**Kick-off: bag palletizing robot**

Builders of bagging lines want a complete palletizing robot to set beside their own infeed and pallets: arm, floor mounting and sack gripper. They supply the control cabinet. We plan 400 a year.

**Work**
- Payload is 110 kg, gripper included, at 2.4 m reach. Sacks weigh 50 kg and measure up to 800 × 600 mm, 100 to 200 mm thick. They are woven and leak air and dust.
- The arm swings at 145°/s through at least 300°, and turns a sack at 400°/s.
- It picks from a table of 50 mm rollers, 1,000 mm long at 80 mm pitch. The gaps are free for 100 mm below the roller tops.
- It lays sacks from a pallet deck 150 mm above the floor up to a stack 1.5 m high, with the tool axis anywhere from 1.5 to 2.0 m from the swing axis.

**Fitting in**
- Floor anchorage stays within 1,250 × 1,250 mm, the whole working height under 3.5 m, and the mass under 1,600 kg.
- The tool face is ISO 9409-1-160-6-M10, because some customers bring their own gripper. They also hang their own hoses on the arm.
- The cabinet gives servo power at 400 V, 24 V and air at 6 bar. Everything plugs in at one place at the back.

**Safety and duty**
- If power or air fails, neither arm nor sack may drop. A fitter must be able to free each axis by hand at the robot.
- It works two shifts in a dusty indoor hall.

**How we make things**
We are a machining and fabrication shop that buys its castings. At this volume there will be no permanent dies or moulds, and we have no hardening furnace.

The designer's answer:

**1. The load cases**

The tool face carries 110 × 9.81 = 1,080 N. At 145°/s (2.53 rad/s) and full reach, a sack pulls outward with 50 × 2.53² × 2.42 = 775 N. The first figure sizes the arm, the second the gripper.

**2. Four driven axes, and links that keep the tool level**

Sacks always lie flat, so the tool needs only three movements and a turn.
- A six-axis arm needs two more drives near the wrist. At 18 kg each for motor and reducer, 36 kg would come off the payload.
- Two levelling parallelograms do the same work without motors.

The lower arm is 945 mm and the upper arm 1,025 mm between pivots. The shoulder stands 260 mm ahead of the swing axis and the tool 220 mm ahead of the wrist. With the arms opened to 160°, shoulder to wrist is 1,940 mm, so reach is 260 + 1,940 + 220 = 2,420 mm.

**3. The elbow is driven from the shoulder**

A motor and reducer at the elbow weigh 70 kg and would add 70 × 9.81 × 0.94 = 650 N·m to the lower arm's drive. Instead both motors sit on the shoulder line, one on each side. The left one turns a 300 mm crank, and a rod pulls the upper arm's tail.

The rod loses leverage as the arms line up, so they stay between 20° and 160° apart. At rest, with the arms at 160° and the upper arm level, the rod pulls 1,690 / (0.3 × sin 20°) = 16 kN. That is 11 MPa at its weakest sections, through the eyes and the fixture holes. The drive's peak of 9,200 N·m would make it 60 MPa, so the fatigue of the eyes, with their shrink-fitted pins, is still to be worked out.

**4. An 800 mm pedestal**

The opening fingers sweep 717 mm below the tool face. Standing on the floor, the arm could clear a stack of only 0.89 m at 2.0 m radius. Raised by 800 mm, it clears 1.69 m and still reaches the pallet deck out to 2.3 m. The feet spread to 1,100 mm, within the 1,250 mm allowed, for a wide stance against tilting.

**5. Torque at each axis**

Arm masses are estimates.

| Axis | Needed | Motor × ratio × efficiency | Reducer |
|---|---|---|---|
| Swing | about 1,200 kg·m² to accelerate | 26 × 110.6 × 0.8 = 2,300 N·m; peak 5,300 | 3,100 N·m |
| Lower arm | 235 kg at 0.94 m plus 105 kg at 0.45 m = 2,630 N·m | 26 × 185 × 0.83 = 3,990 N·m | 3,700 N·m at 15 rpm |
| Upper arm | 150 kg at 1.025 m plus 60 kg at 0.3 m = 1,690 N·m | 3,990 N·m | the same |
| Tool | about 10 kg·m² | 4.8 × 57 × 0.83 = 227 N·m; at 210 N·m, 7 rad/s in 0.33 s | 410 N·m |

Peak torque brings the swing to full speed in 2.53 × 1,200 / 5,300 = 0.6 s. The shoulder motors hold the arm without a balancing cylinder, which saves a wearing part. All reducers are cycloidal, with main bearings that carry the joint.

The swing reducer is hollow so that the cables can rise through it. Its motor therefore stands 190 mm behind the axis and drives through a 37:115 gear pair. The gears are cut from tempered 42CrMo4 and left unquenched, since we have no furnace.

**6. Levelling links**

At rest, the offset tool and wrist put about 316 N·m on the links. The upper link's levers are 280 mm long and set at 40°, which keeps them 20° off flat at both ends of travel: 316 / (0.28 × sin 20°) = 3.3 kN. The fastest swing throws the load outward, about 0.67 m below the wrist, and turns the force round: (110 × 2.53² × 2.17 × 0.67 − 316) / (0.28 × sin 20°) = 7.4 kN. The lower link takes 4.2 kN at rest, 17° off flat on a 260 mm lever, and about 5 kN in the fastest swing. It is bowed by 58 mm to clear the shoulder. At 2.8 MPa per kN, that costs 14 MPa.

**7. Iron for the arms, aluminium at the wrist**

Base, frame, both arms, crank and rod are ductile iron. Aluminium arms of the same outline would bend about 2.4 times as far. The wrist housing, rocker and links are A356, because they ride out on the arm, where mass counts. Sand casting needs only patterns and cores, and gives hollow arms. It asks for 1.5° of draft and 4 mm of stock on machined faces.

The passive pivots have paired taper roller bearings, lip seals and end caps against dust. Elbow and wrist turn on separate stubs, which leaves gaps of 60 and 40 mm in the middle for cables.

**8. A gripper that reaches under the sack**

Suction fails on woven cloth, and a side clamp lets a loose filling sag. Two jaws of eight fingers, 14 mm square, pass between the rollers with 8 mm on each side.
- A finger takes 140 N at 190 mm, which gives about 60 MPa in the 304 bar.
- The jaws open by 45°, and the fingertips then stand 63 mm clear of a 600 mm sack on each side.
- Two pads press from above with 375 N each. They reach from 84 to 244 mm over the fingers.
- A 63 mm cylinder gives each jaw 160 N·m. A sack that slides against the jaw asks for 775 N × 0.27 m, the load on the fingers for 620 N × 0.12 m more, and the jaw's own 8.5 kg for 8.5 × 2.53² × 2.7 × 0.27 = 40 N·m, 324 N·m in all, so each cylinder has an end lock, which raises the hold to 340 N·m, only 5% above.

**9. Cables and hoses**

Four motor cables, four resolver cables, a tool cable and the air hose run in a 37 mm clamp and an 88 mm tube through the swing axis. They twist 165° over 0.35 m; the cable chosen allows 315° on that length. Clamps hold the bundle at the frame and in both arms. A free loop of about 1 m lets the tool turn. The arms carry 26 M8 threads for the customer's own hoses and equipment.

All connections to the cabinet sit on a stainless box behind the base. It also holds the resolver board, its battery and four guarded brake-release buttons.

**10. Making**

- Pedestal: S235 plate, flame or laser cut and welded. The four seats are milled after welding, which would otherwise pull them out of level.
- Castings: milled or bored; base, frame, motor flanges and both arms are then drilled in jigs.
- Stubs and pins of the arm's pivots: 42CrMo4, turned and ground.
- Box: 304 sheet, laser cut and bent. Square cut edges would need gloves, so the sheets' outer edges and the finger holes of the button guard are deburred and rounded to about 0.3 mm before bending, but not the holes for press-in nuts, studs and standoffs, which grip only in a sharp edge.
- Gripper: 6061-T6 plate and bar; fingers bent from 304 bar. The dowel holes of the jaw brackets are reamed together with the plate.
- Bought: motors with brakes and resolvers, reducers, bearings, seals, dampers, cylinders, valves with their pressure switch, plugs, clamps, and the portable release battery with its charger.

**11. Assembly and service**

1. Weld, machine and paint the pedestal.
2. Build the swing reducer, tube and base onto the upturned frame, then bolt the unit down with eight M24.
3. Lower the arm, crank and rod between the cheeks together. Add the reducers, flanges and motors.
4. Hang the upper arm and set its bearings. Fit the bench-built wrist, then the links.
5. Fit the box, then the gripper.
6. Draw in the tested harness, close the clamps and lids, and set each axis to zero with a gauge pin.

Each motor comes off from outside with its input gear; at the shoulder the oil must be drained, and the arm propped first, because the brake goes with the motor. The swing stop pin is mild steel: it bends in an overrun and is replaced.

**12. Check against the brief**

- Reach 2.4 m: met, 2,420 mm.
- Payload 110 kg: to be tested. The gripper is estimated at 60 kg, which with a 50 kg sack leaves no reserve, so it must be weighed, and its 12 mm plate lightened if it comes out heavier.
- Swing 300°: met, 330°.
- Speeds: met; the motors run at 2,670 rpm for the swing and 3,800 rpm for the tool, of 4,000.
- Sack held at full speed: to be tested. Friction is estimated at 900 N against 775 N in a steady swing, a thin margin. At the end of the 0.6 s ramp the sack also drags sideways with 50 × 2.42 × 2.53 / 0.6 = 510 N, which makes 930 N together, so a loaded swing has a ramp of 0.8 s. Lest a sack be thrown, the controller also keeps one jaw on the outer side in every fast loaded swing: the jaw then takes the 775 N and friction only 50 × 2.42 × 2.53 / 0.8 = 380 N, but turning the sack before or after costs cycle time. The manual lays down both settings for the customer's controller.
- Sack sizes: met, 84 to 244 mm thick and 645 mm between the jaws' screw heads; the ends are open for the 800 mm.
- Roller table: met; the fingers dip 74 mm below the roller tops.
- Deck to 1.5 m stack, 1.5 to 2.0 m out: met. Beside a laid sack 140 mm thick, the next one falls about 215 mm, and beside a 200 mm one about 275 mm, because the jaws open sideways. Whether sacks and stack bear that stays open: customers must be asked, and if they refuse, the jaws must give way to fingers that draw out level.
- Anchorage: met, 1,100 mm square.
- Height: met, 3.07 m.
- Mass: 1,425 kg estimated, to be weighed.
- Tool face, customer's hoses and rear connection: met.
- Power failure: met for the arm; the shoulder brakes hold 32 × 185 = 5,920 N·m, against a load of 2,630. For the sack, not met yet: a check valve keeps the air, but if that leaks away, the end lock alone holds 183 N·m, too little for a sack that slides in a full-speed stop. A pressure switch therefore sits on the valve island ahead of that valve, where it also feels a torn supply hose. Below 5 bar it cuts the feed of jaw 1's shut switch, as the tool cable has no spare core, and the controller, as the manual also lays down, stops the arm. During the stop the air must still give 324 − 183 = 141 N·m of its 160, which takes 6 × 141 / 160 = 5.3 bar, more than the switch guards. Before release each jaw therefore needs an end lock that holds the 324 N·m alone, 3.8 kN at the rod. At rest the fingers ask for only 620 × 0.12 = 74 N·m, which the present end lock holds alone. A hose torn between the island and a jaw stays a risk in a fast swing: it empties that cylinder behind the valve, and the switch may not feel it. This too stays open until the stronger lock is in.
- Release by hand: met; one button for each axis. A freed shoulder axis sinks, so the arm is propped first. The cabinet's key switch feeds the buttons 24 V. For a power failure, a portable, fused 24 V battery comes with the robot and plugs into the power socket in place of the switched-off cabinet. All four brakes take 3 × 0.9 + 0.5 = 3.2 A, so its 7 Ah, of which we count on half, last 3.5 / 3.2 = 1.1 h. It is kept on its charger beside the cabinet.
- Dust and two-shift life: to be tested; the hours of reducers and bearings must first be worked out from the loads of a cycle.

Other weak spots: the 1 m hose loop has yet to be tried at both ends of the tool's turn. Thick places in the iron arms may hold shrinkage, so first castings are cut open.

design.py (build123d, millimetres) builds the pieces and their assembly, and ends with product, the parts list, where each made piece names the folder of its shop programs. Its other words: bodies: what moves as one, the first standing still; joins: how the copies of a body hold; joints: a tree, each at 0 in the pose drawn; loops: pins that close a linkage; couples: gears, screws, belts and cables; order: each copy with the way it comes from, and how far; show: about six seconds of the product at work; stands: false if it is held, hung or bolted down; mounted: what a wall, door or bench holds; yearly: how many are made in a year; spec: the ratings, loads, sizes and flows of such a product; drives: what moves each axis; tools: tool points with their payload; harnesses: wires and cables with their ends, holds and runs, cut to length; tolerances: datums, sizes and fits that matter, by piece. Part 1 of 5:

FILE: design.py
"""Four-axis bag palletizing robot, 110 kg at 2.4 m, on its pedestal and with its finger gripper.

The frame and the links are drawn from the side: X forward or along the link, Y up, Z to the robot's right.
Outlines are lists of circles (x, y, r) with a belt laid round them anticlockwise; a negative r is a hollow.
"""
import math
from collections import namedtuple
from contextlib import contextmanager
from functools import cache

from build123d import *


def polar(length, angle):
    return length * math.cos(math.radians(angle)), length * math.sin(math.radians(angle))


# ---- Axes and pose
PEDESTAL_H = 800
SHOULDER = (260, 742.5)
LOWER_L, UPPER_L, CRANK_L = 945, 1025, 300
FLANGE_OUT, FLANGE_DOWN = 220, 251.5
REAR_LEVER, FRONT_LEVER = polar(260, 147), polar(280, 40)  # the short sides of the two levelling parallelograms
ANCHOR = (SHOULDER[0] + REAR_LEVER[0], SHOULDER[1] + REAR_LEVER[1])
AXIS_1, AXIS_2, AXIS_3 = -90, -15, -6  # to the left from the base's front, forward from upright, down from level
RANGE_1, RANGE_2, RANGE_3, RANGE_4 = (-165, 165), (-40, 85), (-20, 120), (-300, 300)

# ---- Shop sizes
DRAFT, STOCK, LEAD_IN = 1.5, 4, 0.8
SHRINK_FIT, PILOT_PLAY, GLUE_PLAY = 0.06, 0.12, 0.16  # a chilled pin in iron; a milled seat round a bought pilot; a bonded seat
SEAT_FIT = 0.06  # a P7 seat is so much under the cup of a taper roller bearing
FLOAT_PLAY, FLOAT_ROOM = 0.03, 1.5  # the outer ring of a floating ball bearing slides in a G7 seat, and stands so far off its floor
PITCH = {3: 0.5, 4: 0.7, 5: 0.8, 6: 1, 8: 1.25, 10: 1.5, 12: 1.75, 14: 1.5, 16: 2, 20: 2.5, 24: 3}  # M14 is the oil plugs' fine thread
CLEAR = {3: 3.4, 4: 4.5, 5: 5.5, 6: 6.6, 8: 9, 10: 11, 12: 13.5, 16: 17.5, 20: 22, 24: 26}
CAP_HEAD = {3: (5.5, 2.5), 4: (7, 3), 5: (8.5, 4), 6: (10, 5), 8: (13, 6), 10: (16, 8), 12: (18, 10), 16: (24, 14), 20: (30, 17)}  # ISO 4762: head, key
Bolts = namedtuple("Bolts", "m circle count phase")
FIXTURE_D = 8  # holes by which a casting is screwed down for machining
PLUG_M, PLUG_HEAD, PLUG_L = 14, 19, 12  # DIN 908
MASTER_D, MASTER_DEPTH = 8, 14  # with an axis at zero, a gauge pin slides through a reamed hole into one in the next link

# ---- Pedestal
PEDESTAL_W, PEDESTAL_TOP_T, PEDESTAL_HOLE, PEDESTAL_BEVEL = 900, 35, 540, 6  # the harness's slack loop hangs in the hole, over its bevelled edge
PEDESTAL_SEAT = (192, 2)  # the four seats of the base are milled level after welding: diameter, depth
PEDESTAL_FIXTURE = [polar(290, a) for a in (0, 90, 180, 270)]
PEDESTAL_BODY, PEDESTAL_WALL = 870, 15
PEDESTAL_ARCH = (220, 560, 145)  # width at the top and at the floor, depth of its top under the base
FOOT_W, FOOT_T, FOOT_AT = 300, 20, 400
FOOT_HOLES = [(100, 100), (100, -90), (-90, 100)]  # for M20 floor anchors

# ---- Base (Z up, the back toward +Y)
BASE_W, BASE_CORNER, BASE_FLANGE = 720, 70, (15, 50)
BASE_TOP, BASE_CEILING, BASE_SEAT, BASE_SEAT_D = 180, 158, 200, 396
BASE_SKIRT = ([(335, 160, 20), (275, 210, -30)], [(276, 140, 20), (248, 190, -30)])  # an eighth of the outline, below and above
BASE_ROOM = ([(319, 144, 20), (275, 210, -46)], [(272, 131, 16), (252, 193, -46)])
BASE_BOLTS = [(sx * x, sy * y) for sx in (1, -1) for sy in (1, -1) for x, y in ((315, 235), (235, 315))]
BASE_DOWELS, BASE_DOWEL_D, BASE_DOWEL_SUNK = [(275, 275), (-275, -275)], 20, 25
DIAMOND_FIT = 0.04  # the diamond pin's shank is r6
BASE_DRAIN = (0, -66)  # lets the oil out of axis 1, through the pedestal
BASE_FIXTURE = [(sx * 312, sy * 312) for sx in (1, -1) for sy in (1, -1)]
BASE_PAD_R, BASE_SPOT, BASE_SPOT_D = 36, 48, 50
BASE_LUG = (80, 62, 270, 252)  # swing stop: width, length, distance from the axis, top
BASE_PORCH, BASE_WINDOW = (290, 361), (140, 92, 82)  # the box's seat: width, face; its window: width, height, middle
BASE_RIB = [(344, 166, 12), (294, 149, 12)]  # on each corner of the skirt: at its foot, at its top
BASE_STUDS, BASE_STUD_R, BASE_STUD = range(10, 360, 20), 240, (32, 45, 10)  # the ring of low pads on the top
BASE_NOTCHES, BASE_NOTCH = [polar(BASE_W / 2 - 2, a) for a in (0, 180, 270)], (14, 6)  # centre marks in the flange's lower edge

# ---- Connector box (Z up from its underside, Y back from its seat)
BOX_W, BOX_L, BOX_H, BOX_T, BOX_LIP, BOX_UP = 300, 287, 155, 2.5, 24, 25
BOX_INLET = 46
EARTH_BAR, EARTH_AT, EARTH_STUDS, EARTH_WAYS, EARTH_PITCH = (100, 10, 12), (-15, 205), 86, 9, 7.5
CLINCH = {4: (5.4, 7.9, 2), 5: (6.4, 8.7, 2), 6: (8.7, 11, 4)}  # self-clinching nuts: hole, body, height
GASKET_T, LID_WASHER, FOOT_SEAL = 2.5, (6.4, 12, 1.6), (293, 12, 4.5)  # the lid is drawn down onto washers in its gasket
BOX_SEAT_SCREWS = [(x, z) for x in (-105, 105) for z in (45, 120)]
BOX_SIDE_SCREWS, BOX_SIDE_IN, BOX_END_LIP = (35, 120), 19, 30
BOX_LID_SCREWS = [(s * (BOX_W / 2 + 15), y) for s in (1, -1) for y in (25, BOX_L / 2, BOX_L - 25)]
BOX_CLAMP_Y = 45
POWER_AT, POWER_CUT, POWER_SCREWS = (0, 50), (86, 36), (103, 32)  # heavy-duty housing, size 16 B
SIGNAL_AT, TOOL_AT, AIR_AT, SOCKET_HOLE, AIR_HOLE = (-105, 70), (105, 48), (105, 88), 20, 16
BOARD_T, STANDOFF_L, STANDOFF_D = 1.6, 14, 4.2
BRAKE_BOARD, BRAKE_BOARD_AT, BRAKE_BOARD_HOLES = (130, 56), (-30, 118), (120, 46)
BUTTON_ROW, BUTTON_HOLE = 12, 14
BUTTONS = [(x, BUTTON_ROW) for x in (-39, -13, 13, 39)]
GUARD, GUARD_T, GUARD_SCREWS, FINGER_HOLE = (112, 30, 15), 1.5, 146, 17  # a bridge over the buttons, which only a fingertip reaches through
MEASURING_BOARD, MEASURING_BOARD_AT, MEASURING_BOARD_HOLES = (86, 110), (96, 175), (76, 100)
BATTERY, BATTERY_AT, BATTERY_SCREWS = (36, 62, 20), (-105, 130), 76

Motor = namedtuple("Motor", "square length flange pilot bolts shaft shaft_l key")
BIG_MOTOR = Motor(180, 295, 20, 114.3, Bolts(12, 200, 4, 45), 32, 55, 10)
WRIST_MOTOR = Motor(130, 190, 12, 110, Bolts(8, 145, 4, 45), 22, 45, 6)
MOTOR_PILOT_L, MOTOR_SOCKETS = 8, (56, 20)  # the sockets stand so far from the back end, and to each side
Reducer = namedtuple("Reducer", "ratio output length body flange flange_z pilot case_bolts output_bolts hollow")
SWING_GEAR = Reducer(35.6, 330, 126, 390, 440, (66, 101), 370, Bolts(12, 415, 16, 11.25), Bolts(16, 250, 12, 15), 138)
ARM_GEAR = Reducer(185, 215, 108, 256, 304, (70, 100), 256, Bolts(12, 282, 16, 11.25), Bolts(16, 165, 9, 0), 52)
WRIST_GEAR = Reducer(57, 120, 68, 150, 196, (28, 52), 150, Bolts(8, 175, 8, 22.5), Bolts(10, 72, 6, 0), 38)
RECESS = 5  # every carrier sits so deep in what it is bolted to
FACE_RINGS = {SWING_GEAR: [179.5], ARM_GEAR: [129.5, 199.5], WRIST_GEAR: []}  # O-rings in the carrier's face, round all that opens to the oil
MODULE, PINION_TEETH, WHEEL_TEETH, BACKLASH = 2.5, 37, 115, 0.12
GEAR_CENTRES = MODULE * (PINION_TEETH + WHEEL_TEETH) / 2
WHEEL_Y, WHEEL_W, WHEEL_BORE, WHEEL_BOLTS = 343, 25, 126, Bolts(8, 150, 6, 0)
CENTRE_BEARING, CENTRE_BEARING_Y = (120, 150, 16), 366  # 61824, the centre gear's second bearing
SCALLOP = (27, 15)  # the screw heads are sunk in the swing reducer's flange
PINION_L, PINION_W, PINION_HUB, PINION_WASHER = 52, 31, 54, (13, 44, 6)
GEAR_NOSE = (3, 2)  # bears on the shoulder of the motor's shaft, and keeps the hub off its face: wall, length
TUBE_D, TUBE_BORE, TUBE_FOOT, TUBE_L = 100, 88, (104, 22), 227
TUBE_SEAL = (100, 120, 12)
COVER_D, COVER_T, COVER_H, COVER_DOME = 320, 22, 65, (254, 246)
COVER_ROOM = [(0, 46), (72, 46), (108, 16), (110, -STOCK), (0, -STOCK)]
COVER_SLOTS, COVER_SLOT = [polar(149, a) for a in (45, 135, 225, 315)], (14, 6)  # pry slots: radius, depth
COVER_PLUGS = [polar(108, a) for a in (-75, 105)]

# ---- Passive pivots: taper roller bearings of series 320 with KM locknuts, lip seals and end caps, packed with grease
# Each seal runs on a track that is wider than the locknut's thread. In a fork its seat is the cup's shoulder, with the catalogue's Da.
Pivot = namedtuple("Pivot", "name d outer width nut nut_h pitch seal cap screw")
LINK_PIVOT = Pivot("32007", 35, 62, 18, 52, 8, 1.5, (45, 62, 7), 8, 16)
FORK_PIVOT = Pivot("32008", 40, 68, 19, 58, 9, 1.5, (45, 62, 7), 8, 16)
ROCKER_PIVOT = Pivot("32010", 50, 80, 20, 70, 11, 1.5, (60, 80, 8), 10, 10)
ELBOW_PIVOT = Pivot("32012", 60, 95, 23, 80, 11, 2, (65, 85, 8), 10, 20)
NUT_IN_CAP, CAGE_ROOM, SEAL_LIP = 1, 4, 4  # the nut stands in the cap's hollow; Ca, free behind a cup; the ledge that stops a seal
ROD_PIN_SEAT, ROD_PIN_COLLAR = 46, (52, 3)
Fork = namedtuple("Fork", "tongue gap face socket")  # half widths, and the depth of a stub's socket in the tongue
ELBOW_FORK, WRIST_FORK, ROD_FORK = Fork(79, 83, 140, 20), Fork(55, 59, 107, 15), Fork(22, 26, 74, 0)
EYE_W, EYE_R, EYE_GAP = 64, 44, 8
STUD_SPIGOT, STUD_COLLAR = 11, (64, 7)  # the screw draws the collar down on its boss, and the spigot only centres it
ROCKER_Z, ROCKER_HUB_W, ROCKER_BOSS_W, ROCKER_BOSS_BACK = 246, 95, 36, 8  # its outer face, its widths from there, and what a boss has more behind its stud
STUB_FACE, STUB_FLANGE, STUB_SPIGOT, STUB_BOLTS = 128, (144, 21), 5, Bolts(ROCKER_PIVOT.screw, 120, 8, 22.5)  # the rocker's stub, on the lower arm's right ear
MAST_Z = ROCKER_Z - ROCKER_BOSS_W - EYE_W - 2 * EYE_GAP
SUPPORT_BEARING, SUPPORT_PIN = (60, 130, 31), (68, 28)  # 6312; the pin's seat in the crank

# ---- Turning frame (origin on axis 1, level with the base's underside)
SWING_Y = BASE_SEAT - RECESS
FRAME_UNDER, DECK, SILL = SWING_Y + SWING_GEAR.flange_z[1], 400, 432
DRUM = [(0, FRAME_UNDER - STOCK), (232, FRAME_UNDER - STOCK), (232, 348), (206, 354), (204, DECK - 6), (0, DECK - 2)]
GEAR_ROOM, PINION_ROOM, PINION_WELL = (352, 373), (106, 335), (50, 319)  # diameter, and ceiling or floor
MOTOR_SEAT = (196, 200, 374)
CHEEK_T, RIGHT_CHEEK, LEFT_CHEEK, CHEEK_R, CHEEK_STEP = 75, 215, -250, 174, 12
CHEEK_FOOT = [(48, 366, 22), (140, 366, 22), (384, 410, 22)]
RIGHT_OUTLINE = [*CHEEK_FOOT, (*SHOULDER, CHEEK_R), (406, 886, 20), (*ANCHOR, 52), (-255, 630, -300)]
LEFT_OUTLINE = [*CHEEK_FOOT, (*SHOULDER, CHEEK_R), (70, 660, 40)]
CHEEK_POCKET = [(78, 458, 22), (356, 462, 22), (360, 512, 22), (*SHOULDER, -CHEEK_R - 4), (92, 610, 22)]
LEFT_BULGE, LEFT_BULGE_Z = [(56, 428, 24), (378, 428, 24), (388, 548, 24), (56, 548, 24)], -278
SILL_OUTLINE = [(110, SILL - 19, 19), (382, SILL - 19, 19)]
SILL_CHANNEL = (130, 64, 16, 139)  # thins the sill over the chin
CHIN, CHIN_W = [(170, 368, 16), (325, 368, 16), (345, 405, 16), (170, 405, 16)], 60
CHIN_RECESS, CHIN_RECESS_DEPTH = [(228, 378, 9), (318, 378, 9)], 8
CABLE_HOLE = [(175, 484, 24), (265, 484, 24)]
STOP_X, STOP_Y, STOP_D, STOP_L, STOP_SOCKET = 270, 354, 44, 180, 56
FRAME_PLUG = (-50, 120)
REST, REST_TOP = 30, 939  # three lugs that the upturned casting stands on for machining
RESTS = [(100, 934, 180), (260, 921, 180), (260, 918, -214)]  # where they are cut down to
CHEEK_FIXTURE = [(90, 590), (120, 560), (312, 470), (312, 515), (112, 905)]
DECK_FIXTURE = [(x, s * z) for x, z in ((-276, 35), (375, 45), (280, 95), (-154, 154)) for s in (1, -1)]
REDUCER_FLOAT = 0.6  # the left reducer's play in its cheek: it centres itself on the crank before its screws are tightened
SWING_MASTER, MASTER_BOSS = (-120, -208), (15, 302, 344)  # x and z, over a pad of the base; its boss on the drum's rim
ARM_MASTER, CRANK_MASTER = (147.5, -105), (180, 27.5)  # on the lower arm and on the crank

# ---- End stops: a flat of the lower arm or the crank lands on a damper, which an abutment of the frame backs
DAMPER, ROD_DAMPER, DAMPER_SCREWS, DAMPER_PLATE = (80, 60, 40), (70, 42, 30), 50, 6
Stop = namedtuple("Stop", "angle along aside out z")  # the flat as it lands: its direction from the shoulder, its middle, the way it looks
ARM_OVERRUN, CRANK_OVERRUN, CRANK_LUG_ANGLE, CRANK_HEEL_ANGLE = 2, 1, -97, -7
FORWARD_STOP = Stop(90 - RANGE_2[1] - ARM_OVERRUN, 135, -134, "-Y", 108)
BACKWARD_STOP = Stop(90 - RANGE_2[0] + ARM_OVERRUN, 215, 58, "+Y", 118)
DOWN_STOP = Stop(180 - RANGE_3[1] - CRANK_OVERRUN + CRANK_LUG_ANGLE, 180, 0, "-Y", -140)
UP_STOP = Stop(180 - RANGE_3[0] + CRANK_OVERRUN + CRANK_HEEL_ANGLE, 200, 132, "+Y", -136)
ABUTMENT_FEET = {FORWARD_STOP: [(338, 426, 8), (388, 426, 12), (466, 500, -60)], BACKWARD_STOP: [(8, 856, 8), (38, 764, 8)],
                 DOWN_STOP: [(336, 560, 8), (346, 426, 8), (388, 426, 12)], UP_STOP: [(102, 426, 8), (168, 426, 8)]}
ABUTMENT_HOLLOWS = {FORWARD_STOP: [(367, 450, 13), (384, 530, 13)], DOWN_STOP: [(367, 452, 15), (368, 546, 18)], UP_STOP: [(131, 454, 18), (116, 490, 18)]}

# ---- Lower arm: rows of x, front, back, left, right
LOWER_ROWS = [(0, -126, 124, -95, 114), (90, -130, 96, -95, 114), (180, -131, 54, -96, 115), (270, -129, 29, -99, 116), (365, -126, 17, -104, 117), (460, -122, 13, -110, 118),
              (555, -116, 15, -116, 119), (650, -108, 24, -120, 120), (750, -96, 39, -122, 122), (850, -79, 52, -122, 122), (LOWER_L, -58, 58, -122, 122)]
LOWER_ROOM = [(163, -116, 38, -82, 101), (270, -117, 16, -87, 104), (365, -114, 5, -92, 105), (460, -110, 1, -98, 106), (555, -104, 3, -104, 107), (660, -86, 13, -108, 108), (770, -62, 28, -108, 108)]
LOWER_RIDGE, LOWER_EDGE = 7, 16  # slope of front and back from the parting; edge radius
HUB_R, HUB_LEFT, HUB_GAP, ELBOW_R, ELBOW_BOSS_R = 143, -100, 55, 76, 62
HUB_RIGHT = RIGHT_CHEEK - ARM_GEAR.flange_z[1] + RECESS
HUB_SLOT = [(-150, -150, 30), (88, -150, 30), (140, 150, 30), (-150, 150, 30)]
HUB_POCKET, HUB_POCKET_Z = [(0, 0, 124), (150, -35, 72)], 74
ELBOW_SLOT = [(560, -152, 20), (1040, -175, 20), (1040, 100, 20), (680, 100, 20), (694, -4, -30), (686, -80, -26)]
LOWER_THROATS = [[(x0, -70 + rise, 24), (x1, -70 + rise, 24), (x1, 0, 24), (x0, 0, 24)] for x0, x1, rise in ((80, 190, 0), (730, 830, 32))]
LOWER_WINDOW = [(458, -66, 20), (648, -46, 20), (646, -30, 20), (456, -48, 20)]
LOWER_CLAMPS, LOWER_CLAMP_PAD = (360, 560), (4, 40)  # along the back wall; the pads' inner and outer face
FOLD_STOP, FOLD_RIB = polar(CRANK_L, 19.8), 30  # where an eye of the drive rod stands as it lands on its damper
ARM_LUGS = [([(97, -128.5, 8), (177, -128.5, 8), (190, -60, 8), (120, -60, 8)], 0, 138), ([(258, 51, 8), (174, 51, 8), (174, -10, 8), (270, -10, 8)], 84, 146)]  # of the end stops: outline, inner and outer face
ROD_NOTCH = (150, 60, 20, 160, 89)  # clears the drive rod at full reach
LOWER_SIDE_HOLES = [(290, -40), (310, -72), (365, -42), (385, -74), (705, -35)]

# ---- Crank
CRANK_OUT, CRANK_IN = LEFT_CHEEK + ARM_GEAR.flange_z[1] - RECESS, HUB_LEFT - 3
CRANK_PLATE = [(0, 0, 132), (205, 62, 46), (250, 86, 16)]
CRANK_LUG = [(60, 10, 10), (212, 10, 10), (208, 30, 12), (60, 95, 10)]
CRANK_BRIDGE = [(178, 58, 28), (222, 40, 22), (212, 70, 30)]
CRANK_HOLLOW, CRANK_FIXTURE = [(203, 58, 19)], [(145, 0), (125, 85), (258, 42)]
CRANK_EARS = [(180, 56, 33), (CRANK_L, 0, 54), (214, 70, 35)]
CRANK_SLOT = [(190, -90, 20), (370, -90, 20), (370, 110, 20), (272, 110, 20), (212, 46, -38), (190, -20, 20)]

# ---- Upper arm: rows of x, underside, top, half width
UPPER_ROWS = [(-CRANK_L, -42, 42, 66), (-225, -38, 68, 68), (-150, -42, 118, 71), (-75, -48, 160, 73), (10, -42, 181, 74), (105, 0, 187, 74), (210, 26, 184, 74), (320, 31, 173, 73),
              (440, 23, 155, 71), (560, 10, 133, 68), (680, -5, 110, 64), (800, -20, 86, 60), (915, -33, 63, 55), (UPPER_L, -42, 42, 50)]
UPPER_WALL, UPPER_RIDGE, UPPER_EDGE = 10, 4, 22
UPPER_THICK_WALLS = {210: (13, 10, 10), 320: (13, 10, 10), 800: (12, 10, 10), 915: (20, 12, 11), UPPER_L: (28, 15, 13)}  # at x, toward the ends of the belly and nose slots: underside, top, sides
TAIL_R, NOSE_R, UPPER_BOSS_R, ELBOW_GAP, NOSE_GAP = 54, 50, 62, 30, 20
BELLY_SLOT = [(-130, -90, 20), (190, -90, 20), (190, 70, 20), (-130, 70, 20)]
TAIL_SLOT = [(-370, -80, 20), (-120, -80, 20), (-120, 10, 20), (-225, 55, -20), (-268, 90, 20), (-370, 90, 20)]
NOSE_SLOT = [(950, -12, 14), (1010, -70, 14), (1090, -70, 14), (1090, 70, 14), (985, 70, 14), (950, 20, 14)]
UPPER_WINDOWS = [[(40, 118, 20), (162, 112, 20)], [(590, 66, 23), (665, 55, 23)], [(845, 27, 17), (890, 20, 17)]]
TOP_WINDOW = (770, 150, 56)  # middle, length, width
UPPER_SIDE_HOLES = [(-60, 92), (-105, 84), (228, 124), (226, 84), (298, 118), (296, 78), (775, 55), (770, 18)]
UPPER_CLAMPS = [(300, 160, 187), (770, 6, -28)]  # x, inner and outer face of the pad

# ---- Drive rod, links and rocker
ROD_ROWS = [(0, -26, 26, 18), (160, -25, 25, 20), (315, -26, 26, 21), (LOWER_L / 2, -27, 27, 21.5), (630, -26, 26, 21), (785, -25, 25, 20), (LOWER_L, -26, 26, 18)]
ROD_EYE_R, ROD_FIXTURE = 40, (54, LOWER_L - 54)
Section = namedtuple("Section", "half thick rim")
LOWER_SECTION, UPPER_SECTION, LINK_WEB = Section(35, 36, 14), Section(20, 32, 9), 16  # the bow bends the lower link: 2.8 MPa for each kN
LINK_FIXTURE = [(260, 58), (LOWER_L - 260, 58)]
LINK_BOW = (190, 58)  # the lower link steps aside to clear the shoulder
ROCKER_T, ROCKER_HUB_R, ROCKER_BOSS_R = 35, 54, 40  # the links pull on opposite faces and twist the web
ROCKER_WINDOW = [(0, 82, 18), (92, 140, 10), (-96, 122, 10)]
ROCKER_FIXTURE = [(105, 100), (-80, 156), (0, 165)]

# ---- Wrist housing (origin on the wrist pivot)
TOOL_FLANGE_D, TOOL_FLANGE_T = 200, 32
TOOL_BOLTS, TOOL_PILOT, TOOL_DOWEL = Bolts(10, 160, 6, 30), (100, 8), 10  # ISO 9409-1-160-6-M10
WRIST_GEAR_Y = -FLANGE_DOWN + TOOL_FLANGE_T - RECESS
WRIST_UNDER, WRIST_SEAT, WRIST_R = WRIST_GEAR_Y + WRIST_GEAR.flange_z[1], -124, 116
WRIST_EAR = [(0, 0, 58), (78, -142, 24), (200, -150, 18), (200, -128, 18), (146, -34, -60)]
WRIST_WALL = [(20, -20, 30), (84, -134, 24), (200, -140, 20), (200, 10, 20), (116, 30, -60)]  # ties the right ear to the mast
WRIST_WEB = [(80, -148, 14), (135, -148, 14)]
MAST = [(190, -148, 20), (250, -148, 20), (*FRONT_LEVER, 47), (-130, 40, -300)]
MAST_IN, WRIST_EAR_Z, WRIST_WALL_Z = 84, 99, 104
WRIST_PLUG_Y, WRIST_SEAT_R = -145, 82
WRIST_MASTER, WRIST_MASTER_D = 92, 6  # behind axis 4, through a dowel hole of the reducer
WRIST_REST = [(FLANGE_OUT - 18, -149, 17), (FLANGE_OUT + 18, -149, 17)]  # the flat that it lies on for machining
EAR_FIXTURE = [(55, -80), (90, -120), (228, 0)]
MAST_PAD, MAST_SCREWS = (284, 110, 90), (85, 135)  # the hose bracket's seat: face, middle, height; its screws

# ---- Cable clamps and their brackets
Clamp = namedtuple("Clamp", "bore height width length screws")  # height: of the bore over the foot
MAIN_CLAMP, ARM_CLAMP, TOOL_CLAMP = Clamp(37, 34, 74, 30, 56), Clamp(20, 22, 50, 26, 34), Clamp(16, 18, 42, 22, 28)
BRACKET_T = 3
RISER_BRACKET = [(MAIN_CLAMP.height + 1.5, 406), (MAIN_CLAMP.height + 1.5, 466.5), (205, 466.5), (205, SILL + 1.5), (250, SILL + 1.5)]
RISER_W, RISER_CLAMP_Y, RISER_CLAMP_X, RISER_SCREWS = 76, 424, 170, [(232, -24), (232, 24)]
HOSE_BRACKET = [(96, 72, 8), (200, 38, 8), (250, 38, 8), (262, 96, 10), (130, 152, 8), (96, 152, 8)]  # across and up
HOSE_CLAMP_AT, HOSE_CLAMP_TILT, HOSE_BRACKET_EYE = (226, 62), -60, (190, 100, 18)
LOOP_BRACKET, LOOP_W, LOOP_CLAMP_Z, LOOP_SCREWS = [(0, 96), (0, 1.5), (-40, 1.5)], 46, 80, [(-25, -12), (-25, 12)]
LOOP_AT = (-128, -20)

# ---- Gripper (origin on the tool flange, Z up, the jaws toward +X and -X)
SPOOL_H, SPOOL_D, SPOOL_BORE, SPOOL_FLANGE, SPOOL_PILOT = 118, 132, 66, (196, 16), 80
SPOOL_BOLTS = Bolts(10, 106, 6, 0)
PLATE, SPOOL_DOWEL_SUNK = (640, 600, 12), 9
PLATE_UNDER = -SPOOL_H - PLATE[2]
JAW_Y, JAW_GAP, JAW_BRACKET_T, SWING_ARM_T = 234, 93.4, 16, 15
JAW_PIVOT, TRUNNION, LEVER_PIN = (270, -300), (165, -220), (345, -210)
JAW_PIN_D, JAW_PIN_SEAT, JAW_PIN_L, JAW_SPACER_D, CLEVIS_PIN_D = 20, 22, 124, 28, 16
BUSH = (23, 30, 1.5, 16.5)  # bush: outside, flange, its thickness, length
CLEVIS_BUSH_D = 18  # ISO 3547 bush in the lever's eye
PLAIN_BRACKET = [(318, PLATE_UNDER, 0), (205, PLATE_UNDER, 0), (165, -235, -80), (*JAW_PIVOT, 25), (375, -225, -80)]
CYLINDER_BRACKET = [(318, PLATE_UNDER, 0), (205, PLATE_UNDER, 0), (176, -188, 20), (*TRUNNION, 24), (*JAW_PIVOT, 25), (290, -250, -25), (285, -208, -20), (310, -180, 8)]
BRACKET_SCREWS, BRACKET_DOWELS, JAW_DOWEL = (228, 298), (244, 282), (5, 20)
BAR_X, BAR_TOP, BAR, BAR_L = 364, -475, 40, 590
SWING_ARM = [(*JAW_PIVOT, 24), (251, -442, -92), (BAR_X - BAR / 2, BAR_TOP, 0), (BAR_X + BAR / 2, BAR_TOP, 0), (280, -425, 108)]
SWING_LEVER = [(308, -326, 20), (*LEVER_PIN, 17)]
SWING_ARM_EYE, BAR_SCREWS = (316, -353, 16), (-10, 10)
FINGERS, FINGER_PITCH, FINGER = 8, 80, (14, 14)
FINGER_DROP, FINGER_REACH, FINGER_BEND, FINGER_HOLES = 175, 283, 45, (8, 22)
FINGER_X = BAR_X - BAR / 2 - FINGER[0] / 2
FINGER_YS = [(k - (FINGERS - 1) / 2) * FINGER_PITCH for k in range(FINGERS)]
STRIP, STRIP_DROP = (590, 60, 1.5), 95
JAW_CYLINDER, JAW_STROKE, JAW_ROD = (75, 201, 63), 80, 20  # ISO 15552: square, length, bore; 160 N m on a shut jaw at 6 bar, and 340 N m with the end lock
END_LOCK = (-14, 30, 16)  # its housing on the front cap: place, diameter, height
JAW_REACH = math.dist(TRUNNION, LEVER_PIN)
JAW_PORTS = (-24, -170)  # along the barrel from the trunnions
PRESS_Y, PRESS_BODY, PRESS_STROKE, PRESS_OUT = 125, (60, 120, 250), 160, 104  # right out, the pads stand 84 over the fingers
PRESS_SCREWS, PRESS_RODS, YOKE_T, PRESS_PORTS = (36, 96), ((-42, 16), (0, 16), (42, 16)), 12, (-42, -238)
PAD_T, PAD_L, PAD_PROFILE, PAD_SCREWS = 1.5, 200, [(-150, 20), (-120, -0.75), (120, -0.75), (150, 20)], (36, 44)
PAD_FACING = (230, 194, 3)
VALVE_BOX, VALVE_BOX_AT, VALVE_LID_H, VALVE_WALL = (140, 190, 140), (235, 50), 35, 3
VALVES, VALVES_X, VALVE_SCREWS, VALVE_SLOT = (56, 150, 70), 28, 136, (40, 116)
VALVE_INLET, VALVE_INLETS, GROMMET_HOLE = 45, (10, 50), 25
PRESSURE_SWITCH = (-42, 12, 40)  # beside the valve island's inlets: place, radius, length
SACK_H, SACK_ROWS = 140, [(0, 600, 140, 0), (90, 600, 140, 0), (180, 598, 140, 0), (275, 592, 130, 5), (335, 580, 106, 18), (376, 564, 70, 30), (400, 550, 24, 38)]  # y, width, height, droop


# ======== Features that many pieces share
WAYS = {"+Z": (0, 0, 0), "-Z": (180, 0, 0), "+Y": (-90, 0, 0), "-Y": (90, 0, 0), "+X": (0, 90, 0), "-X": (0, -90, 0)}
FLIP, HERE = Rot(180, 0, 0), Location()
ON, UNDER = (Align.CENTER, Align.CENTER, Align.MIN), (Align.CENTER, Align.CENTER, Align.MAX)


def at(x, y, z, out="+Z"):
    """A place on a face, with its own Z pointing out of the metal."""
    return Location((x, y, z), WAYS[out])


def both_sides(x, y, half):
    return [at(x, y, half), at(x, y, -half, "-Z")]


def ring(place, bolts):
    return [place * Pos(*polar(bolts.circle / 2, bolts.phase + 360 * k / bolts.count)) for k in range(bolts.count)]


def corners(place, across, along):
    return [place * Pos(sx * across / 2, sy * along / 2) for sx in (1, -1) for sy in (1, -1)]


def pair(place, apart):
    return [place * Pos(0, s * apart / 2) for s in (1, -1)]


def raised(places, height):
    return [place * Pos(0, 0, height) for place in places]


def oblong(width, length, r, x=0, y=0):
    return [(x + sx * (width / 2 - r), y + sy * (length / 2 - r), r) for sx, sy in ((1, -1), (1, 1), (-1, 1), (-1, -1))]


def belt(circles, z=0, inset=0):
    """The outline of arcs and tangents round circles."""
    wheels = [(Vector(x, y, z), r - inset) for x, y, r in circles]
    if len(wheels) == 1:
        return Wire.make_circle(wheels[0][1], Plane(wheels[0][0]))
    spans = list(zip(wheels, wheels[1:] + wheels[:1]))
    normals = [math.degrees(math.atan2((b - a).Y, (b - a).X) - math.acos((ra - rb) / (b - a).length)) for (a, ra), (b, rb) in spans]
    edges = []
    for k, ((a, ra), (b, rb)) in enumerate(spans):
        come, go = normals[k - 1], normals[k]
        turn = (go - come) % 360 if ra > 0 else -((come - go) % 360)
        if ra:
            edges.append(Edge.make_three_point_arc(*(a + Vector(polar(ra, come + turn * part)) for part in (0, 0.5, 1))))
        edges.append(Edge.make_line(a + Vector(polar(ra, go)), b + Vector(polar(rb, go))))
    return Wire(edges)


def lean(height):
    return abs(height) * math.tan(math.radians(DRAFT))


def pad(circles, root, top, edge=0):
    """A cast pad that narrows by the draft from root to top, where its edge is rounded."""
    solid = Solid.make_loft([belt(circles, root), belt(circles, top, lean(top - root))], ruled=True)
    return solid.fillet(edge, solid.edges().filter_by_position(Axis.Z, top - 0.01, top + 0.01)) if edge else solid


def slab(circles, low, high, edge=0, parting=0):
    """A cast body that narrows both ways from the parting."""
    solid = Solid.make_loft([belt(circles, z, lean(z - parting)) for z in (low, parting, high)], ruled=True)
    rims = solid.edges().group_by(Axis.Z)
    return solid.fillet(edge, rims[0] + rims[-1]) if edge else solid


def beam(rows, ridge, edge):
    """A smooth body along X through rows of x, y0, y1 and z0, z1 or a half width: flat sides, round edges, a ridge along the parting."""
    sections = []
    for x, y0, y1, *width in rows:
        z0, z1 = width if len(width) == 2 else (-width[0], width[0])
        rise = ((z1 - z0) / 2 - edge) * math.tan(math.radians(ridge))
        spots = [(y1 - edge, z0 + edge), (y1 - edge + rise, 0), (y1 - edge, z1 - edge), (y0 + edge, z1 - edge), (y0 + edge - rise, 0), (y0 + edge, z0 + edge)]
        sections.append(Plane.YZ.offset(x) * belt([(*spot, edge) for spot in spots]))
    return Solid.make_loft(sections)


def half_section(profile):
    """The face that a round piece is revolved from: points of radius and z."""
    return Face(Wire.make_polygon([(r, 0, z) for r, z in profile]))


def spun(profile):
    return Solid.revolve(half_section(profile), 360, Axis.Z)


def sleeve(bore_d, outer_d, z0, z1):
    return half_section([(bore_d / 2, z0), (outer_d / 2, z0), (outer_d / 2, z1), (bore_d / 2, z1)])


FEATURES = []  # the drawing's table of machined features: kind, place, sizes


def cut(places, tool, kind, *sizes):
    FEATURES.extend((kind, place, sizes) for place in places)
    add([place * tool for place in places], mode=Mode.SUBTRACT)


def spot_face(places, d, height=3 * STOCK):
    cut(places, Solid.make_cylinder(d / 2, height), "face", d, height)


def drill(places, d, depth, kind="drill"):
    cut(places, Solid.make_cylinder(d / 2, depth, Plane.XY.offset(-depth)), kind, d, depth)


def ream(places, d, depth):
    drill(places, d, depth, "ream")


def blind_hole(places, d, depth, reamed=False):
    tip = 0 if reamed else d / 2 * math.tan(math.radians(20))
    cut(places, spun([(0, 0), (d / 2, 0), (d / 2, -depth), (0, -depth - tip)]), "blind", d, depth, reamed)


def tap_through(places, m, depth):
    drill(places, m, depth, "thread")


def countersunk(m, d, depth):
    """The outline of an ISO 10642 head, or of its seat, over a shank or hole."""
    head = 1.12 * m
    return [(0, 0), (head, 0), (d / 2, d / 2 - head), (d / 2, -depth), (0, -depth)]


def countersink(places, m, depth):
    cut(places, spun(countersunk(m, CLEAR[m], depth)), "sunk", CLEAR[m], depth, 2.24 * m)


def tap(places, m, depth, drilled=None):
    """A blind thread, with the tap drill three pitches deeper."""
    core, floor = (m - PITCH[m]) / 2, drilled or depth + 3 * PITCH[m]
    cut(places, spun([(0, 0), (m / 2, 0), (m / 2, -depth), (core, -depth), (core, -floor), (0, -floor - core * math.tan(math.radians(20)))]), "tap", m, depth, floor)


def bore(places, *steps):
    """A stepped seat of (diameter, depth) with a lead-in at its mouth."""
    mouth = steps[0][0] / 2
    profile, top = [(0, 0), (mouth + LEAD_IN, 0)], LEAD_IN
    for d, depth in steps:
        profile += [(d / 2, -top), (d / 2, -depth)]
        top = depth
    cut(places, spun([*profile, (0, -top)]), "bore", *steps)


def back_face(place, d, hole_d, height=16):
    """A seat and its lead-in that are cut through their own bore, from the far side."""
    cut([place], spun([(0, -LEAD_IN), (hole_d / 2, -LEAD_IN), (hole_d / 2 + LEAD_IN, 0), (d / 2, 0), (d / 2, height), (0, height)]), "back face", d, hole_d, height)


def blend(builder, radius, feature):
    """Adds a feature, and fillets the corners that it makes with the body."""
    add(feature)
    fillet(builder.edges(Select.NEW), radius)


def folded(profile, t):
    """The section of a bent sheet: its middle line runs through the points, and each inside radius is 1.2 t."""
    with BuildSketch(mode=Mode.PRIVATE) as section:
        with BuildLine():
            FilletPolyline(*profile, radius=1.7 * t)
        trace(line_width=t)
    return section.sketch


def seat_depth(pivot):
    return pivot.cap - NUT_IN_CAP + pivot.nut_h + pivot.width


def inner_seat_depth(pivot):
    return pivot.seal[2] + 1 + pivot.width


def seal_depth(pivot):
    return seat_depth(pivot) + CAGE_ROOM + pivot.seal[2]


def bore_fork(x, fork, pivot, boss_d, right_face=None):
    """Both ears of a fork, each for a seal, a bearing, its locknut and a cap."""
    for face, short in zip(both_sides(x, 0, fork.face), (fork.face - (right_face or fork.face), 0)):
        steps = ((pivot.outer - SEAT_FIT, seat_depth(pivot)), (pivot.seal[1], seal_depth(pivot)), (pivot.seal[1] - 2 * SEAL_LIP, fork.face - fork.gap + 1))
        spot_face(raised([face], -short), 2 * ELBOW_R if short else boss_d)
        bore(raised([face], -short), *((d, depth - short) for d, depth in steps))


def bore_eye(outer_face, width, pivot, boss_d):
    """An eye for two bearings back to back, with a shoulder between them."""
    inner_face = outer_face * Pos(0, 0, -width) * FLIP
    spot_face([outer_face, inner_face], boss_d)
    bore([outer_face], (pivot.outer - SEAT_FIT, seat_depth(pivot)), (pivot.outer - 7, width))
    bore([inner_face], (pivot.outer - SEAT_FIT, inner_seat_depth(pivot)))


def bore_socket(faces, d, depth, m, through, boss_d):
    """The socket of a stub or stud, with the thread for its screw."""
    spot_face(faces, boss_d)
    bore(faces, (d, depth))
    drill(faces, m, through, "thread" if m in PITCH else "drill")


def bore_stud_seat(faces, through, boss_d):
    bore_socket(faces, LINK_PIVOT.seal[0], STUD_SPIGOT + 1, LINK_PIVOT.screw, through, boss_d)


def tap_damper_seats(seats):
    tap([hole for seat in seats for hole in damper_holes(seat)], 6, 13)


def damper_holes(seat):
    return pair(seat * Rot(0, 0, 90), DAMPER_SCREWS)


# ======== Pedestal
@cache
def pedestal_plate():
    with BuildPart() as plate:
        with BuildSketch(Plane.XY.offset(PEDESTAL_SEAT[1])):
            RectangleRounded(PEDESTAL_W, PEDESTAL_W, 20)
            Circle(PEDESTAL_HOLE / 2, mode=Mode.SUBTRACT)
        extrude(amount=-PEDESTAL_TOP_T)
    return plate.part


@cache
def make_pedestal_top():
    seat_d, sunk = PEDESTAL_SEAT
    with BuildPart() as top:
        add(pedestal_plate())
        chamfer(top.faces().sort_by(Axis.Z)[-1].inner_wires()[0].edges(), PEDESTAL_BEVEL)
        drill([at(x, y, sunk) for x, y in PEDESTAL_FIXTURE], FIXTURE_D, PEDESTAL_TOP_T)
        spot_face(corners(HERE, *(2 * v for v in BASE_DOWELS[0])), seat_d)
        tap_through([Pos(spot) for spot in BASE_BOLTS], 24, PEDESTAL_TOP_T - sunk)
        blind_hole([Pos(spot) for spot in BASE_DOWELS], BASE_DOWEL_D, BASE_DOWEL_SUNK + 1, reamed=True)
    return top.part


@cache
def make_pedestal_side():
    """One of four plates that stand round like a pinwheel, each against the next one's back."""
    height, half = PEDESTAL_H + PEDESTAL_SEAT[1] - PEDESTAL_TOP_T - FOOT_T, PEDESTAL_BODY / 2
    narrow, wide, down = PEDESTAL_ARCH
    arch = PEDESTAL_H - down - FOOT_T
    with BuildPart() as side:
        with BuildSketch():
            Polygon((-half, 0), (-wide / 2, 0), (-narrow / 2, arch), (narrow / 2, arch), (wide / 2, 0), (half - PEDESTAL_WALL, 0), (half - PEDESTAL_WALL, height), (-half, height), align=None)
            fillet(vertices().filter_by_position(Axis.Y, arch - 1, arch + 1), 12)
        extrude(amount=PEDESTAL_WALL)
    return side.part


@cache
def make_pedestal_foot():
    with BuildPart() as foot:
        with BuildSketch():
            RectangleRounded(FOOT_W, FOOT_W, 20)
            with Locations(*FOOT_HOLES):
                Circle(CLEAR[20] / 2, mode=Mode.SUBTRACT)
        extrude(amount=FOOT_T)
    return foot.part


# ======== Castings: the outer body, the rooms that cores leave in it, and the machined piece
def eightfold(eighth):
    quarter = eighth + [(y, x, r) for x, y, r in reversed(eighth)]
    return [(x * c - y * s, x * s + y * c, r) for c, s in ((1, 0), (0, 1), (-1, 0), (0, -1)) for x, y, r in quarter]


@cache
def base_body():
    low, high = BASE_FLANGE
    lug_w, lug_l, lug_y, lug_top = BASE_LUG
    with BuildPart() as body:
        add(Solid.make_loft([belt(eightfold(outline), z) for outline, z in zip(BASE_SKIRT, (low, BASE_TOP))], ruled=True))
        fillet(body.edges().group_by(Axis.Z)[-1], 12)
        blend(body, 8, pad([(0, 0, BASE_SEAT_D / 2)], BASE_TOP - 5, BASE_SEAT + STOCK))
        add(pad(oblong(lug_w, lug_l, 12, y=lug_y), BASE_TOP - 15, lug_top + STOCK))
        add([Rot(0, 0, a) * pad(oblong(*BASE_STUD[:2], 6, BASE_STUD_R), BASE_TOP - 5, BASE_TOP + BASE_STUD[2], 3) for a in BASE_STUDS if a != 90])
        ribs = [Solid.make_loft([belt([foot], low + 10), belt([head], BASE_TOP - 14)], ruled=True) for foot, head in zip(*(eightfold([end]) for end in BASE_RIB))]
        add([rib.fillet(5, rib.edges().group_by(Axis.Z)[-1]) for rib in ribs])
        add(pad(oblong(BASE_W, BASE_W, BASE_CORNER), low, high, 8))
        add(pad(oblong(BASE_PORCH[0], 100, 16, y=BASE_PORCH[1] + 2 * STOCK - 50), low, BASE_TOP - 3, 6))
        for a, b in zip(BASE_BOLTS[::2], BASE_BOLTS[1::2]):
            add(pad([(*a, BASE_PAD_R), (*b, BASE_PAD_R)], low, -STOCK))
        split(bisect_by=Plane.XZ.offset(-BASE_PORCH[1]))
    return body.part


@cache
def base_rooms():
    room = Solid.make_loft([belt(eightfold(outline), z) for outline, z in zip(BASE_ROOM, (BASE_FLANGE[0], BASE_CEILING))], ruled=True)
    width, height, middle = BASE_WINDOW
    window = at(0, BASE_PORCH[1] + 40, middle, "-Y") * Solid.extrude(Face(belt(oblong(width, height, 25))), (0, 0, 130))
    return [room.fillet(10, room.edges().group_by(Axis.Z)[-1]), pad(oblong(BASE_PORCH[0] - 40, 90, 16, y=BASE_PORCH[1] - 72), BASE_FLANGE[0] + 15, BASE_CEILING - 3, 8), window]


DRAIN_SEAT = at(*BASE_DRAIN, BASE_CEILING + 2, "-Z")


@cache
def make_base():
    with BuildPart() as base:
        add(base_body())
        add(base_rooms(), mode=Mode.SUBTRACT)
        split(bisect_by=Plane.XY)
        split(bisect_by=Plane.XY.offset(BASE_LUG[3]), keep=Keep.BOTTOM)
        drill([at(x, y, BASE_FLANGE[1]) for x, y in BASE_FIXTURE], FIXTURE_D, BASE_FLANGE[1])
        spot_face([at(0, 0, BASE_SEAT)], BASE_SEAT_D + 10)
        bore([at(0, 0, BASE_SEAT)], (SWING_GEAR.output + PILOT_PLAY, RECESS), (TUBE_FOOT[0], RECESS + TUBE_FOOT[1]), (TUBE_BORE + 8, BASE_SEAT - BASE_CEILING))
        heads = ring(at(0, 0, BASE_CEILING + 2, "-Z"), SWING_GEAR.output_bolts)
        spot_face(heads, 30)
        drill(heads, CLEAR[16], BASE_SEAT - BASE_CEILING)
        feet = [at(x, y, BASE_SPOT) for x, y in BASE_BOLTS]
        spot_face(feet, BASE_SPOT_D)
        drill(feet, CLEAR[24], BASE_SPOT)
        ream([at(x, y, BASE_FLANGE[1]) for x, y in BASE_DOWELS], BASE_DOWEL_D, BASE_FLANGE[1])
        tap([at(x, BASE_PORCH[1], BOX_UP + z, "+Y") for x, z in BOX_SEAT_SCREWS], 8, 16)
        spot_face([DRAIN_SEAT], PLUG_HEAD + 5)
        tap([DRAIN_SEAT], PLUG_M, PLUG_L + 3, BASE_SEAT - BASE_CEILING - 5)
        spot_face([at(x, y, BASE_FLANGE[0] + BASE_NOTCH[1], "-Z") for x, y in BASE_NOTCHES], *BASE_NOTCH)
        blind_hole([at(-SWING_MASTER[1], -SWING_MASTER[0], BASE_TOP + BASE_STUD[2])], MASTER_D, MASTER_DEPTH, reamed=True)
    return base.part


FRAME_SEATS = [at(*SHOULDER, RIGHT_CHEEK), at(*SHOULDER, LEFT_CHEEK, "-Z")]
SWING_MOTOR_SEAT = at(-GEAR_CENTRES, DECK, 0, "+Y")
RIGHT_INSIDE, LEFT_INSIDE = RIGHT_CHEEK - CHEEK_T + CHEEK_STEP, LEFT_CHEEK + CHEEK_T - CHEEK_STEP
DAMPER_SEATS = {stop: Pos(SHOULDER) * Rot(0, 0, stop.angle) * at(stop.along, stop.aside, stop.z, stop.out) * at(0, 0, DAMPER[2], "-Z") for stop in ABUTMENT_FEET}


def abutment(stop):
    """It stands out from its cheek, and leads the damper's load down to its feet; the core between the cheeks shapes it."""
    length, width, _ = DAMPER
    side = math.copysign(1, stop.z)
    ends = [(DAMPER_SEATS[stop] * Pos(s * (length / 2 - 2), 0, -6)).position for s in ((1, -1) if stop.out == "-Y" else (-1, 1))]
    root, top = RIGHT_CHEEK - 25 if side > 0 else LEFT_CHEEK + 22, stop.z - side * (width / 2 + 1)
    block = Solid.extrude(Face(belt([*((spot.X, spot.Y, 6) for spot in ends), *ABUTMENT_FEET[stop]], root)), (0, 0, top - root))
    return block.fillet(2, block.edges().filter_by_position(Axis.Z, top - 0.01, top + 0.01))

@cache
def frame_body():
    upright = at(0, 0, 0, "+Y")
    seat_l, seat_w, seat_under = MOTOR_SEAT
    with BuildPart() as right:
        add(slab(RIGHT_OUTLINE, RIGHT_INSIDE, RIGHT_CHEEK - 8, 10, RIGHT_INSIDE + 12))
        blend(right, 6, [pad([(*SHOULDER, COVER_D / 2 + 2)], RIGHT_CHEEK - 20, RIGHT_CHEEK + STOCK), pad([(*ANCHOR, ROCKER_BOSS_R)], RIGHT_CHEEK - 20, ROCKER_Z + STOCK)])
        blend(right, 6, pad([(*SHOULDER, ARM_GEAR.flange / 2)], RIGHT_INSIDE + 5, RIGHT_CHEEK - CHEEK_T, 5))
    with BuildPart() as left:
        add(slab(LEFT_OUTLINE, LEFT_CHEEK + 8, LEFT_INSIDE, 10, LEFT_INSIDE - 12))
        blend(left, 6, pad([(*SHOULDER, COVER_D / 2 + 2)], LEFT_CHEEK + 20, LEFT_CHEEK - STOCK))
        blend(left, 6, pad([(*SHOULDER, ARM_GEAR.flange / 2)], LEFT_INSIDE - 5, LEFT_CHEEK + CHEEK_T, 5))
        blend(left, 4, pad(LEFT_BULGE, LEFT_CHEEK + 30, LEFT_BULGE_Z, 14))
    with BuildPart() as body:
        drum = half_section(DRUM)
        add(upright * Solid.revolve(drum.fillet_2d(8, [v for v in drum.vertices() if v.X > 0 and v.Z > FRAME_UNDER]), 360, Axis.Z))
        blend(body, 6, upright * slab(oblong(seat_l, seat_w, 26, x=-GEAR_CENTRES), seat_under, DECK + STOCK, 3, seat_under + 10))
        blend(body, 6, upright * pad([(-GEAR_CENTRES, 0, PINION_ROOM[0] / 2 + 17)], DECK - 10, PINION_WELL[1] - 3, 8))
        blend(body, 6, upright * pad([(0, 0, TUBE_SEAL[1] / 2 + 5)], DECK - 15, DECK + STOCK))
        blend(body, 6, Solid.extrude(Face(belt(SILL_OUTLINE, LEFT_INSIDE - 12)), (0, 0, RIGHT_INSIDE - LEFT_INSIDE + 24)))
        add(slab(CHIN, -CHIN_W, CHIN_W, 10).cut(*(pad(CHIN_RECESS, s * CHIN_W, s * (CHIN_W - CHIN_RECESS_DEPTH), 4) for s in (1, -1))))
        add(upright * pad([(STOP_X, 0, STOP_D / 2 + 13)], SILL - 10, STOP_Y - STOCK))
        add(upright * pad([(SWING_MASTER[0], -SWING_MASTER[1], MASTER_BOSS[0])], *MASTER_BOSS[1:], 3))
        add([right.part, left.part])
        add([abutment(stop) for stop in DAMPER_SEATS])
        with Locations(*[(x, REST_TOP, z) for x, _, z in RESTS]):
            Box(REST, REST, REST, align=(Align.CENTER, Align.MAX, Align.CENTER))
    return body.part


@cache
def frame_rooms():
    upright = at(0, 0, 0, "+Y")
    pockets = pad(CHEEK_POCKET, RIGHT_INSIDE - 5, RIGHT_CHEEK - 30, 10), pad(CHEEK_POCKET, LEFT_INSIDE + 1, LEFT_CHEEK + 26, 10)
    bearing_boss = pad([(0, 0, CENTRE_BEARING[1] / 2 + 14)], GEAR_ROOM[1] + 1, CENTRE_BEARING_Y, 2)
    return [upright * pad([(0, 0, GEAR_ROOM[0] / 2)], FRAME_UNDER - 20, GEAR_ROOM[1], 8).cut(bearing_boss),
            *(upright * pad([(-GEAR_CENTRES, 0, d / 2 + 2)], DECK + 20, floor, 3) for d, floor in (PINION_ROOM, PINION_WELL)),
            upright * pad(oblong(*SILL_CHANNEL), SILL + 5, DECK + 1, 6),
            *(pocket.cut(*map(abutment, DAMPER_SEATS)) for pocket in pockets),
            *(pad(hollow, stop.z - math.copysign(DAMPER[1] / 2 + 3, stop.z), RIGHT_CHEEK - 32 if stop.z > 0 else LEFT_CHEEK + 24, 6) for stop, hollow in ABUTMENT_HOLLOWS.items()),
            upright * pad([(STOP_X, 0, STOP_D / 2 - 3)], STOP_Y - 10, STOP_Y + STOP_SOCKET - 3),
            slab(CABLE_HOLE, LEFT_BULGE_Z - 30, LEFT_INSIDE + 20, 0, LEFT_INSIDE), slab(CABLE_HOLE, RIGHT_INSIDE - 20, RIGHT_CHEEK + 25, 0, RIGHT_INSIDE)]


@cache
def make_frame():
    under, deck = at(0, FRAME_UNDER, 0, "-Y"), at(0, DECK, 0, "+Y")
    flange_t = ARM_GEAR.flange_z[1] - ARM_GEAR.flange_z[0]
    with BuildPart() as frame:
        add(frame_body())
        add(frame_rooms(), mode=Mode.SUBTRACT)
        with Locations(*RESTS):
            Box(REST + 2, REST, REST + 2, align=(Align.CENTER, Align.MIN, Align.CENTER), mode=Mode.SUBTRACT)
        # swing reducer, cable tube and swing motor
        spot_face([under], 2 * DRUM[1][0] + 4)
        bore([under], (SWING_GEAR.pilot + PILOT_PLAY, SWING_GEAR.length - SWING_GEAR.flange_z[1] + 2))
        tap(ring(under, SWING_GEAR.case_bolts), 12, 23)
        bore([at(0, CENTRE_BEARING_Y, 0, "-Y")], (CENTRE_BEARING[1] + FLOAT_PLAY, CENTRE_BEARING[2] + FLOAT_ROOM))
        spot_face([deck], TUBE_SEAL[1] + 15)
        bore([deck], (TUBE_SEAL[1], TUBE_SEAL[2]), (TUBE_D + 6, DECK - GEAR_ROOM[1]))
        with Locations(SWING_MOTOR_SEAT):
            Box(MOTOR_SEAT[0] + 4, MOTOR_SEAT[1] + 4, 2 * STOCK, align=ON, mode=Mode.SUBTRACT)
        bore([SWING_MOTOR_SEAT], (BIG_MOTOR.pilot + PILOT_PLAY / 2, MOTOR_PILOT_L + 1))
        tap(ring(SWING_MOTOR_SEAT, BIG_MOTOR.bolts), 12, 18, 18.5)  # blind over the oil
        plug = [at(FRAME_PLUG[0], DECK - 7, FRAME_PLUG[1], "+Y")]
        spot_face(plug, PLUG_HEAD + 5)
        tap_through(plug, PLUG_M, DECK - GEAR_ROOM[1] - 5)
        # stop pin and cable bracket
        stop = [at(STOP_X, STOP_Y, 0, "-Y")]
        bore_socket(stop, STOP_D, STOP_SOCKET, CLEAR[16], SILL - STOP_Y, STOP_D + 28)
        spot_face([at(STOP_X, SILL - 1, 0, "+Y")], 30)
        tap([at(x, SILL, z, "+Y") for x, z in RISER_SCREWS], 8, 16)
        # shoulder reducers, levelling anchor, dampers and gauge holes
        spot_face(raised(FRAME_SEATS, -1), COVER_D + 6, STOCK + 2)
        for seat, play in zip(raised(FRAME_SEATS, -1), (PILOT_PLAY, REDUCER_FLOAT)):
            bore([seat], (ARM_GEAR.flange + 2, flange_t - 1), (ARM_GEAR.body + play, CHEEK_T))
        tap([place for seat in raised(FRAME_SEATS, -flange_t) for place in ring(seat, ARM_GEAR.case_bolts)], 12, 22)
        anchor = [at(*ANCHOR, ROCKER_Z)]
        spot_face(anchor, 2 * ROCKER_BOSS_R + 4)
        bore(anchor, (LINK_PIVOT.seal[0], STUD_SPIGOT + 1))
        tap(raised(anchor, -STUD_SPIGOT - 1), LINK_PIVOT.screw, 34)
        tap_damper_seats(DAMPER_SEATS.values())
        ream([at(SWING_MASTER[0], MASTER_BOSS[1], SWING_MASTER[1], "-Y")], MASTER_D, MASTER_BOSS[2] - MASTER_BOSS[1])
        ream([Pos(SHOULDER) * Rot(0, 0, 90) * at(*ARM_MASTER, RIGHT_CHEEK - 8), Pos(SHOULDER) * Rot(0, 0, 180) * at(*CRANK_MASTER, LEFT_CHEEK + 8, "-Z")], MASTER_D, CHEEK_T - CHEEK_STEP - 8)
        drill([place for x, y in CHEEK_FIXTURE for place in (at(x, y, RIGHT_CHEEK), at(x, y, LEFT_BULGE_Z, "-Z"))][:-1], FIXTURE_D, CHEEK_T)
        drill([at(x, SILL if abs(z) < 100 else DRUM[3][1], z, "+Y") for x, z in DECK_FIXTURE], FIXTURE_D, 64)
    return frame.part


@cache
def motor_flange_body():
    with BuildPart() as body:
        revolve(half_section([(0, -STOCK), (COVER_D / 2 - 0.5, -STOCK), (COVER_D / 2, COVER_SLOT[1] + 2), (COVER_D / 2 - 1, COVER_T + 2), (COVER_DOME[0] / 2, COVER_T + 2), (COVER_DOME[1] / 2, COVER_H + STOCK), (0, COVER_H + STOCK)]), Axis.Z)
        fillet(body.edges().filter_by(GeomType.CIRCLE).filter_by_position(Axis.Z, COVER_T, COVER_H), 3)
        add([pad([(*spot, COVER_SLOT[0])], -STOCK, COVER_SLOT[1]) for spot in COVER_SLOTS], mode=Mode.SUBTRACT)
    return body.part


@cache
def make_motor_flange():
    inside, outside = at(0, 0, 0, "-Z"), at(0, 0, COVER_H)
    with BuildPart() as flange:
        add(motor_flange_body())
        revolve(half_section(COVER_ROOM), Axis.Z, mode=Mode.SUBTRACT)
        spot_face([inside], COVER_D + 4)
        spot_face([outside], COVER_DOME[0])
        bore([inside], (ARM_GEAR.pilot + PILOT_PLAY, ARM_GEAR.length - ARM_GEAR.flange_z[1] + 1))
        bore([outside], (BIG_MOTOR.pilot + PILOT_PLAY / 2, COVER_H - COVER_ROOM[0][1]))
        tap(ring(outside, BIG_MOTOR.bolts), 12, 20)
        heads = ring(at(0, 0, COVER_T), ARM_GEAR.case_bolts)
        spot_face(heads, 22)
        drill(heads, CLEAR[12], COVER_T)
        drill([at(x, y, COVER_T + 2) for x, y in COVER_SLOTS], FIXTURE_D, COVER_T)
        tap([at(x, y, COVER_H) for x, y in COVER_PLUGS], PLUG_M, PLUG_L + 3, COVER_H - 6)
    return flange.part


ROD_DAMPER_SEATS = [at(x, FOLD_STOP[1] - ROD_EYE_R - ROD_DAMPER[2], 0, "+Y") for x in (FOLD_STOP[0], LOWER_L - FOLD_STOP[0])]


@cache
def lower_arm_body():
    with BuildPart() as body:
        add(beam(LOWER_ROWS, LOWER_RIDGE, LOWER_EDGE))
        blend(body, 4, slab([(0, 0, HUB_R)], HUB_LEFT - STOCK, HUB_RIGHT + STOCK, 6))
        blend(body, 6, slab([(LOWER_L, 0, ELBOW_R)], -ELBOW_FORK.face + 14, STUB_FACE + STOCK, 8))
        blend(body, 6, slab([(LOWER_L, 0, ELBOW_BOSS_R + 3)], -ELBOW_FORK.face - STOCK, ELBOW_FORK.gap, 6))
        blend(body, 6, [slab(oblong(40, 26, 6, x, LOWER_CLAMP_PAD[1] - 13), -32, 32, 4) for x in LOWER_CLAMPS])
        add([pad(*lug, 4) for lug in ARM_LUGS])
    return body.part


def clamp_pad(x, face, way):
    """The flat seat of a cable clamp on the inside of a wall."""
    return at(x, face, 0, way) * pad(oblong(ARM_CLAMP.length + 14, ARM_CLAMP.width + 12, 8), -40, 0, 3)
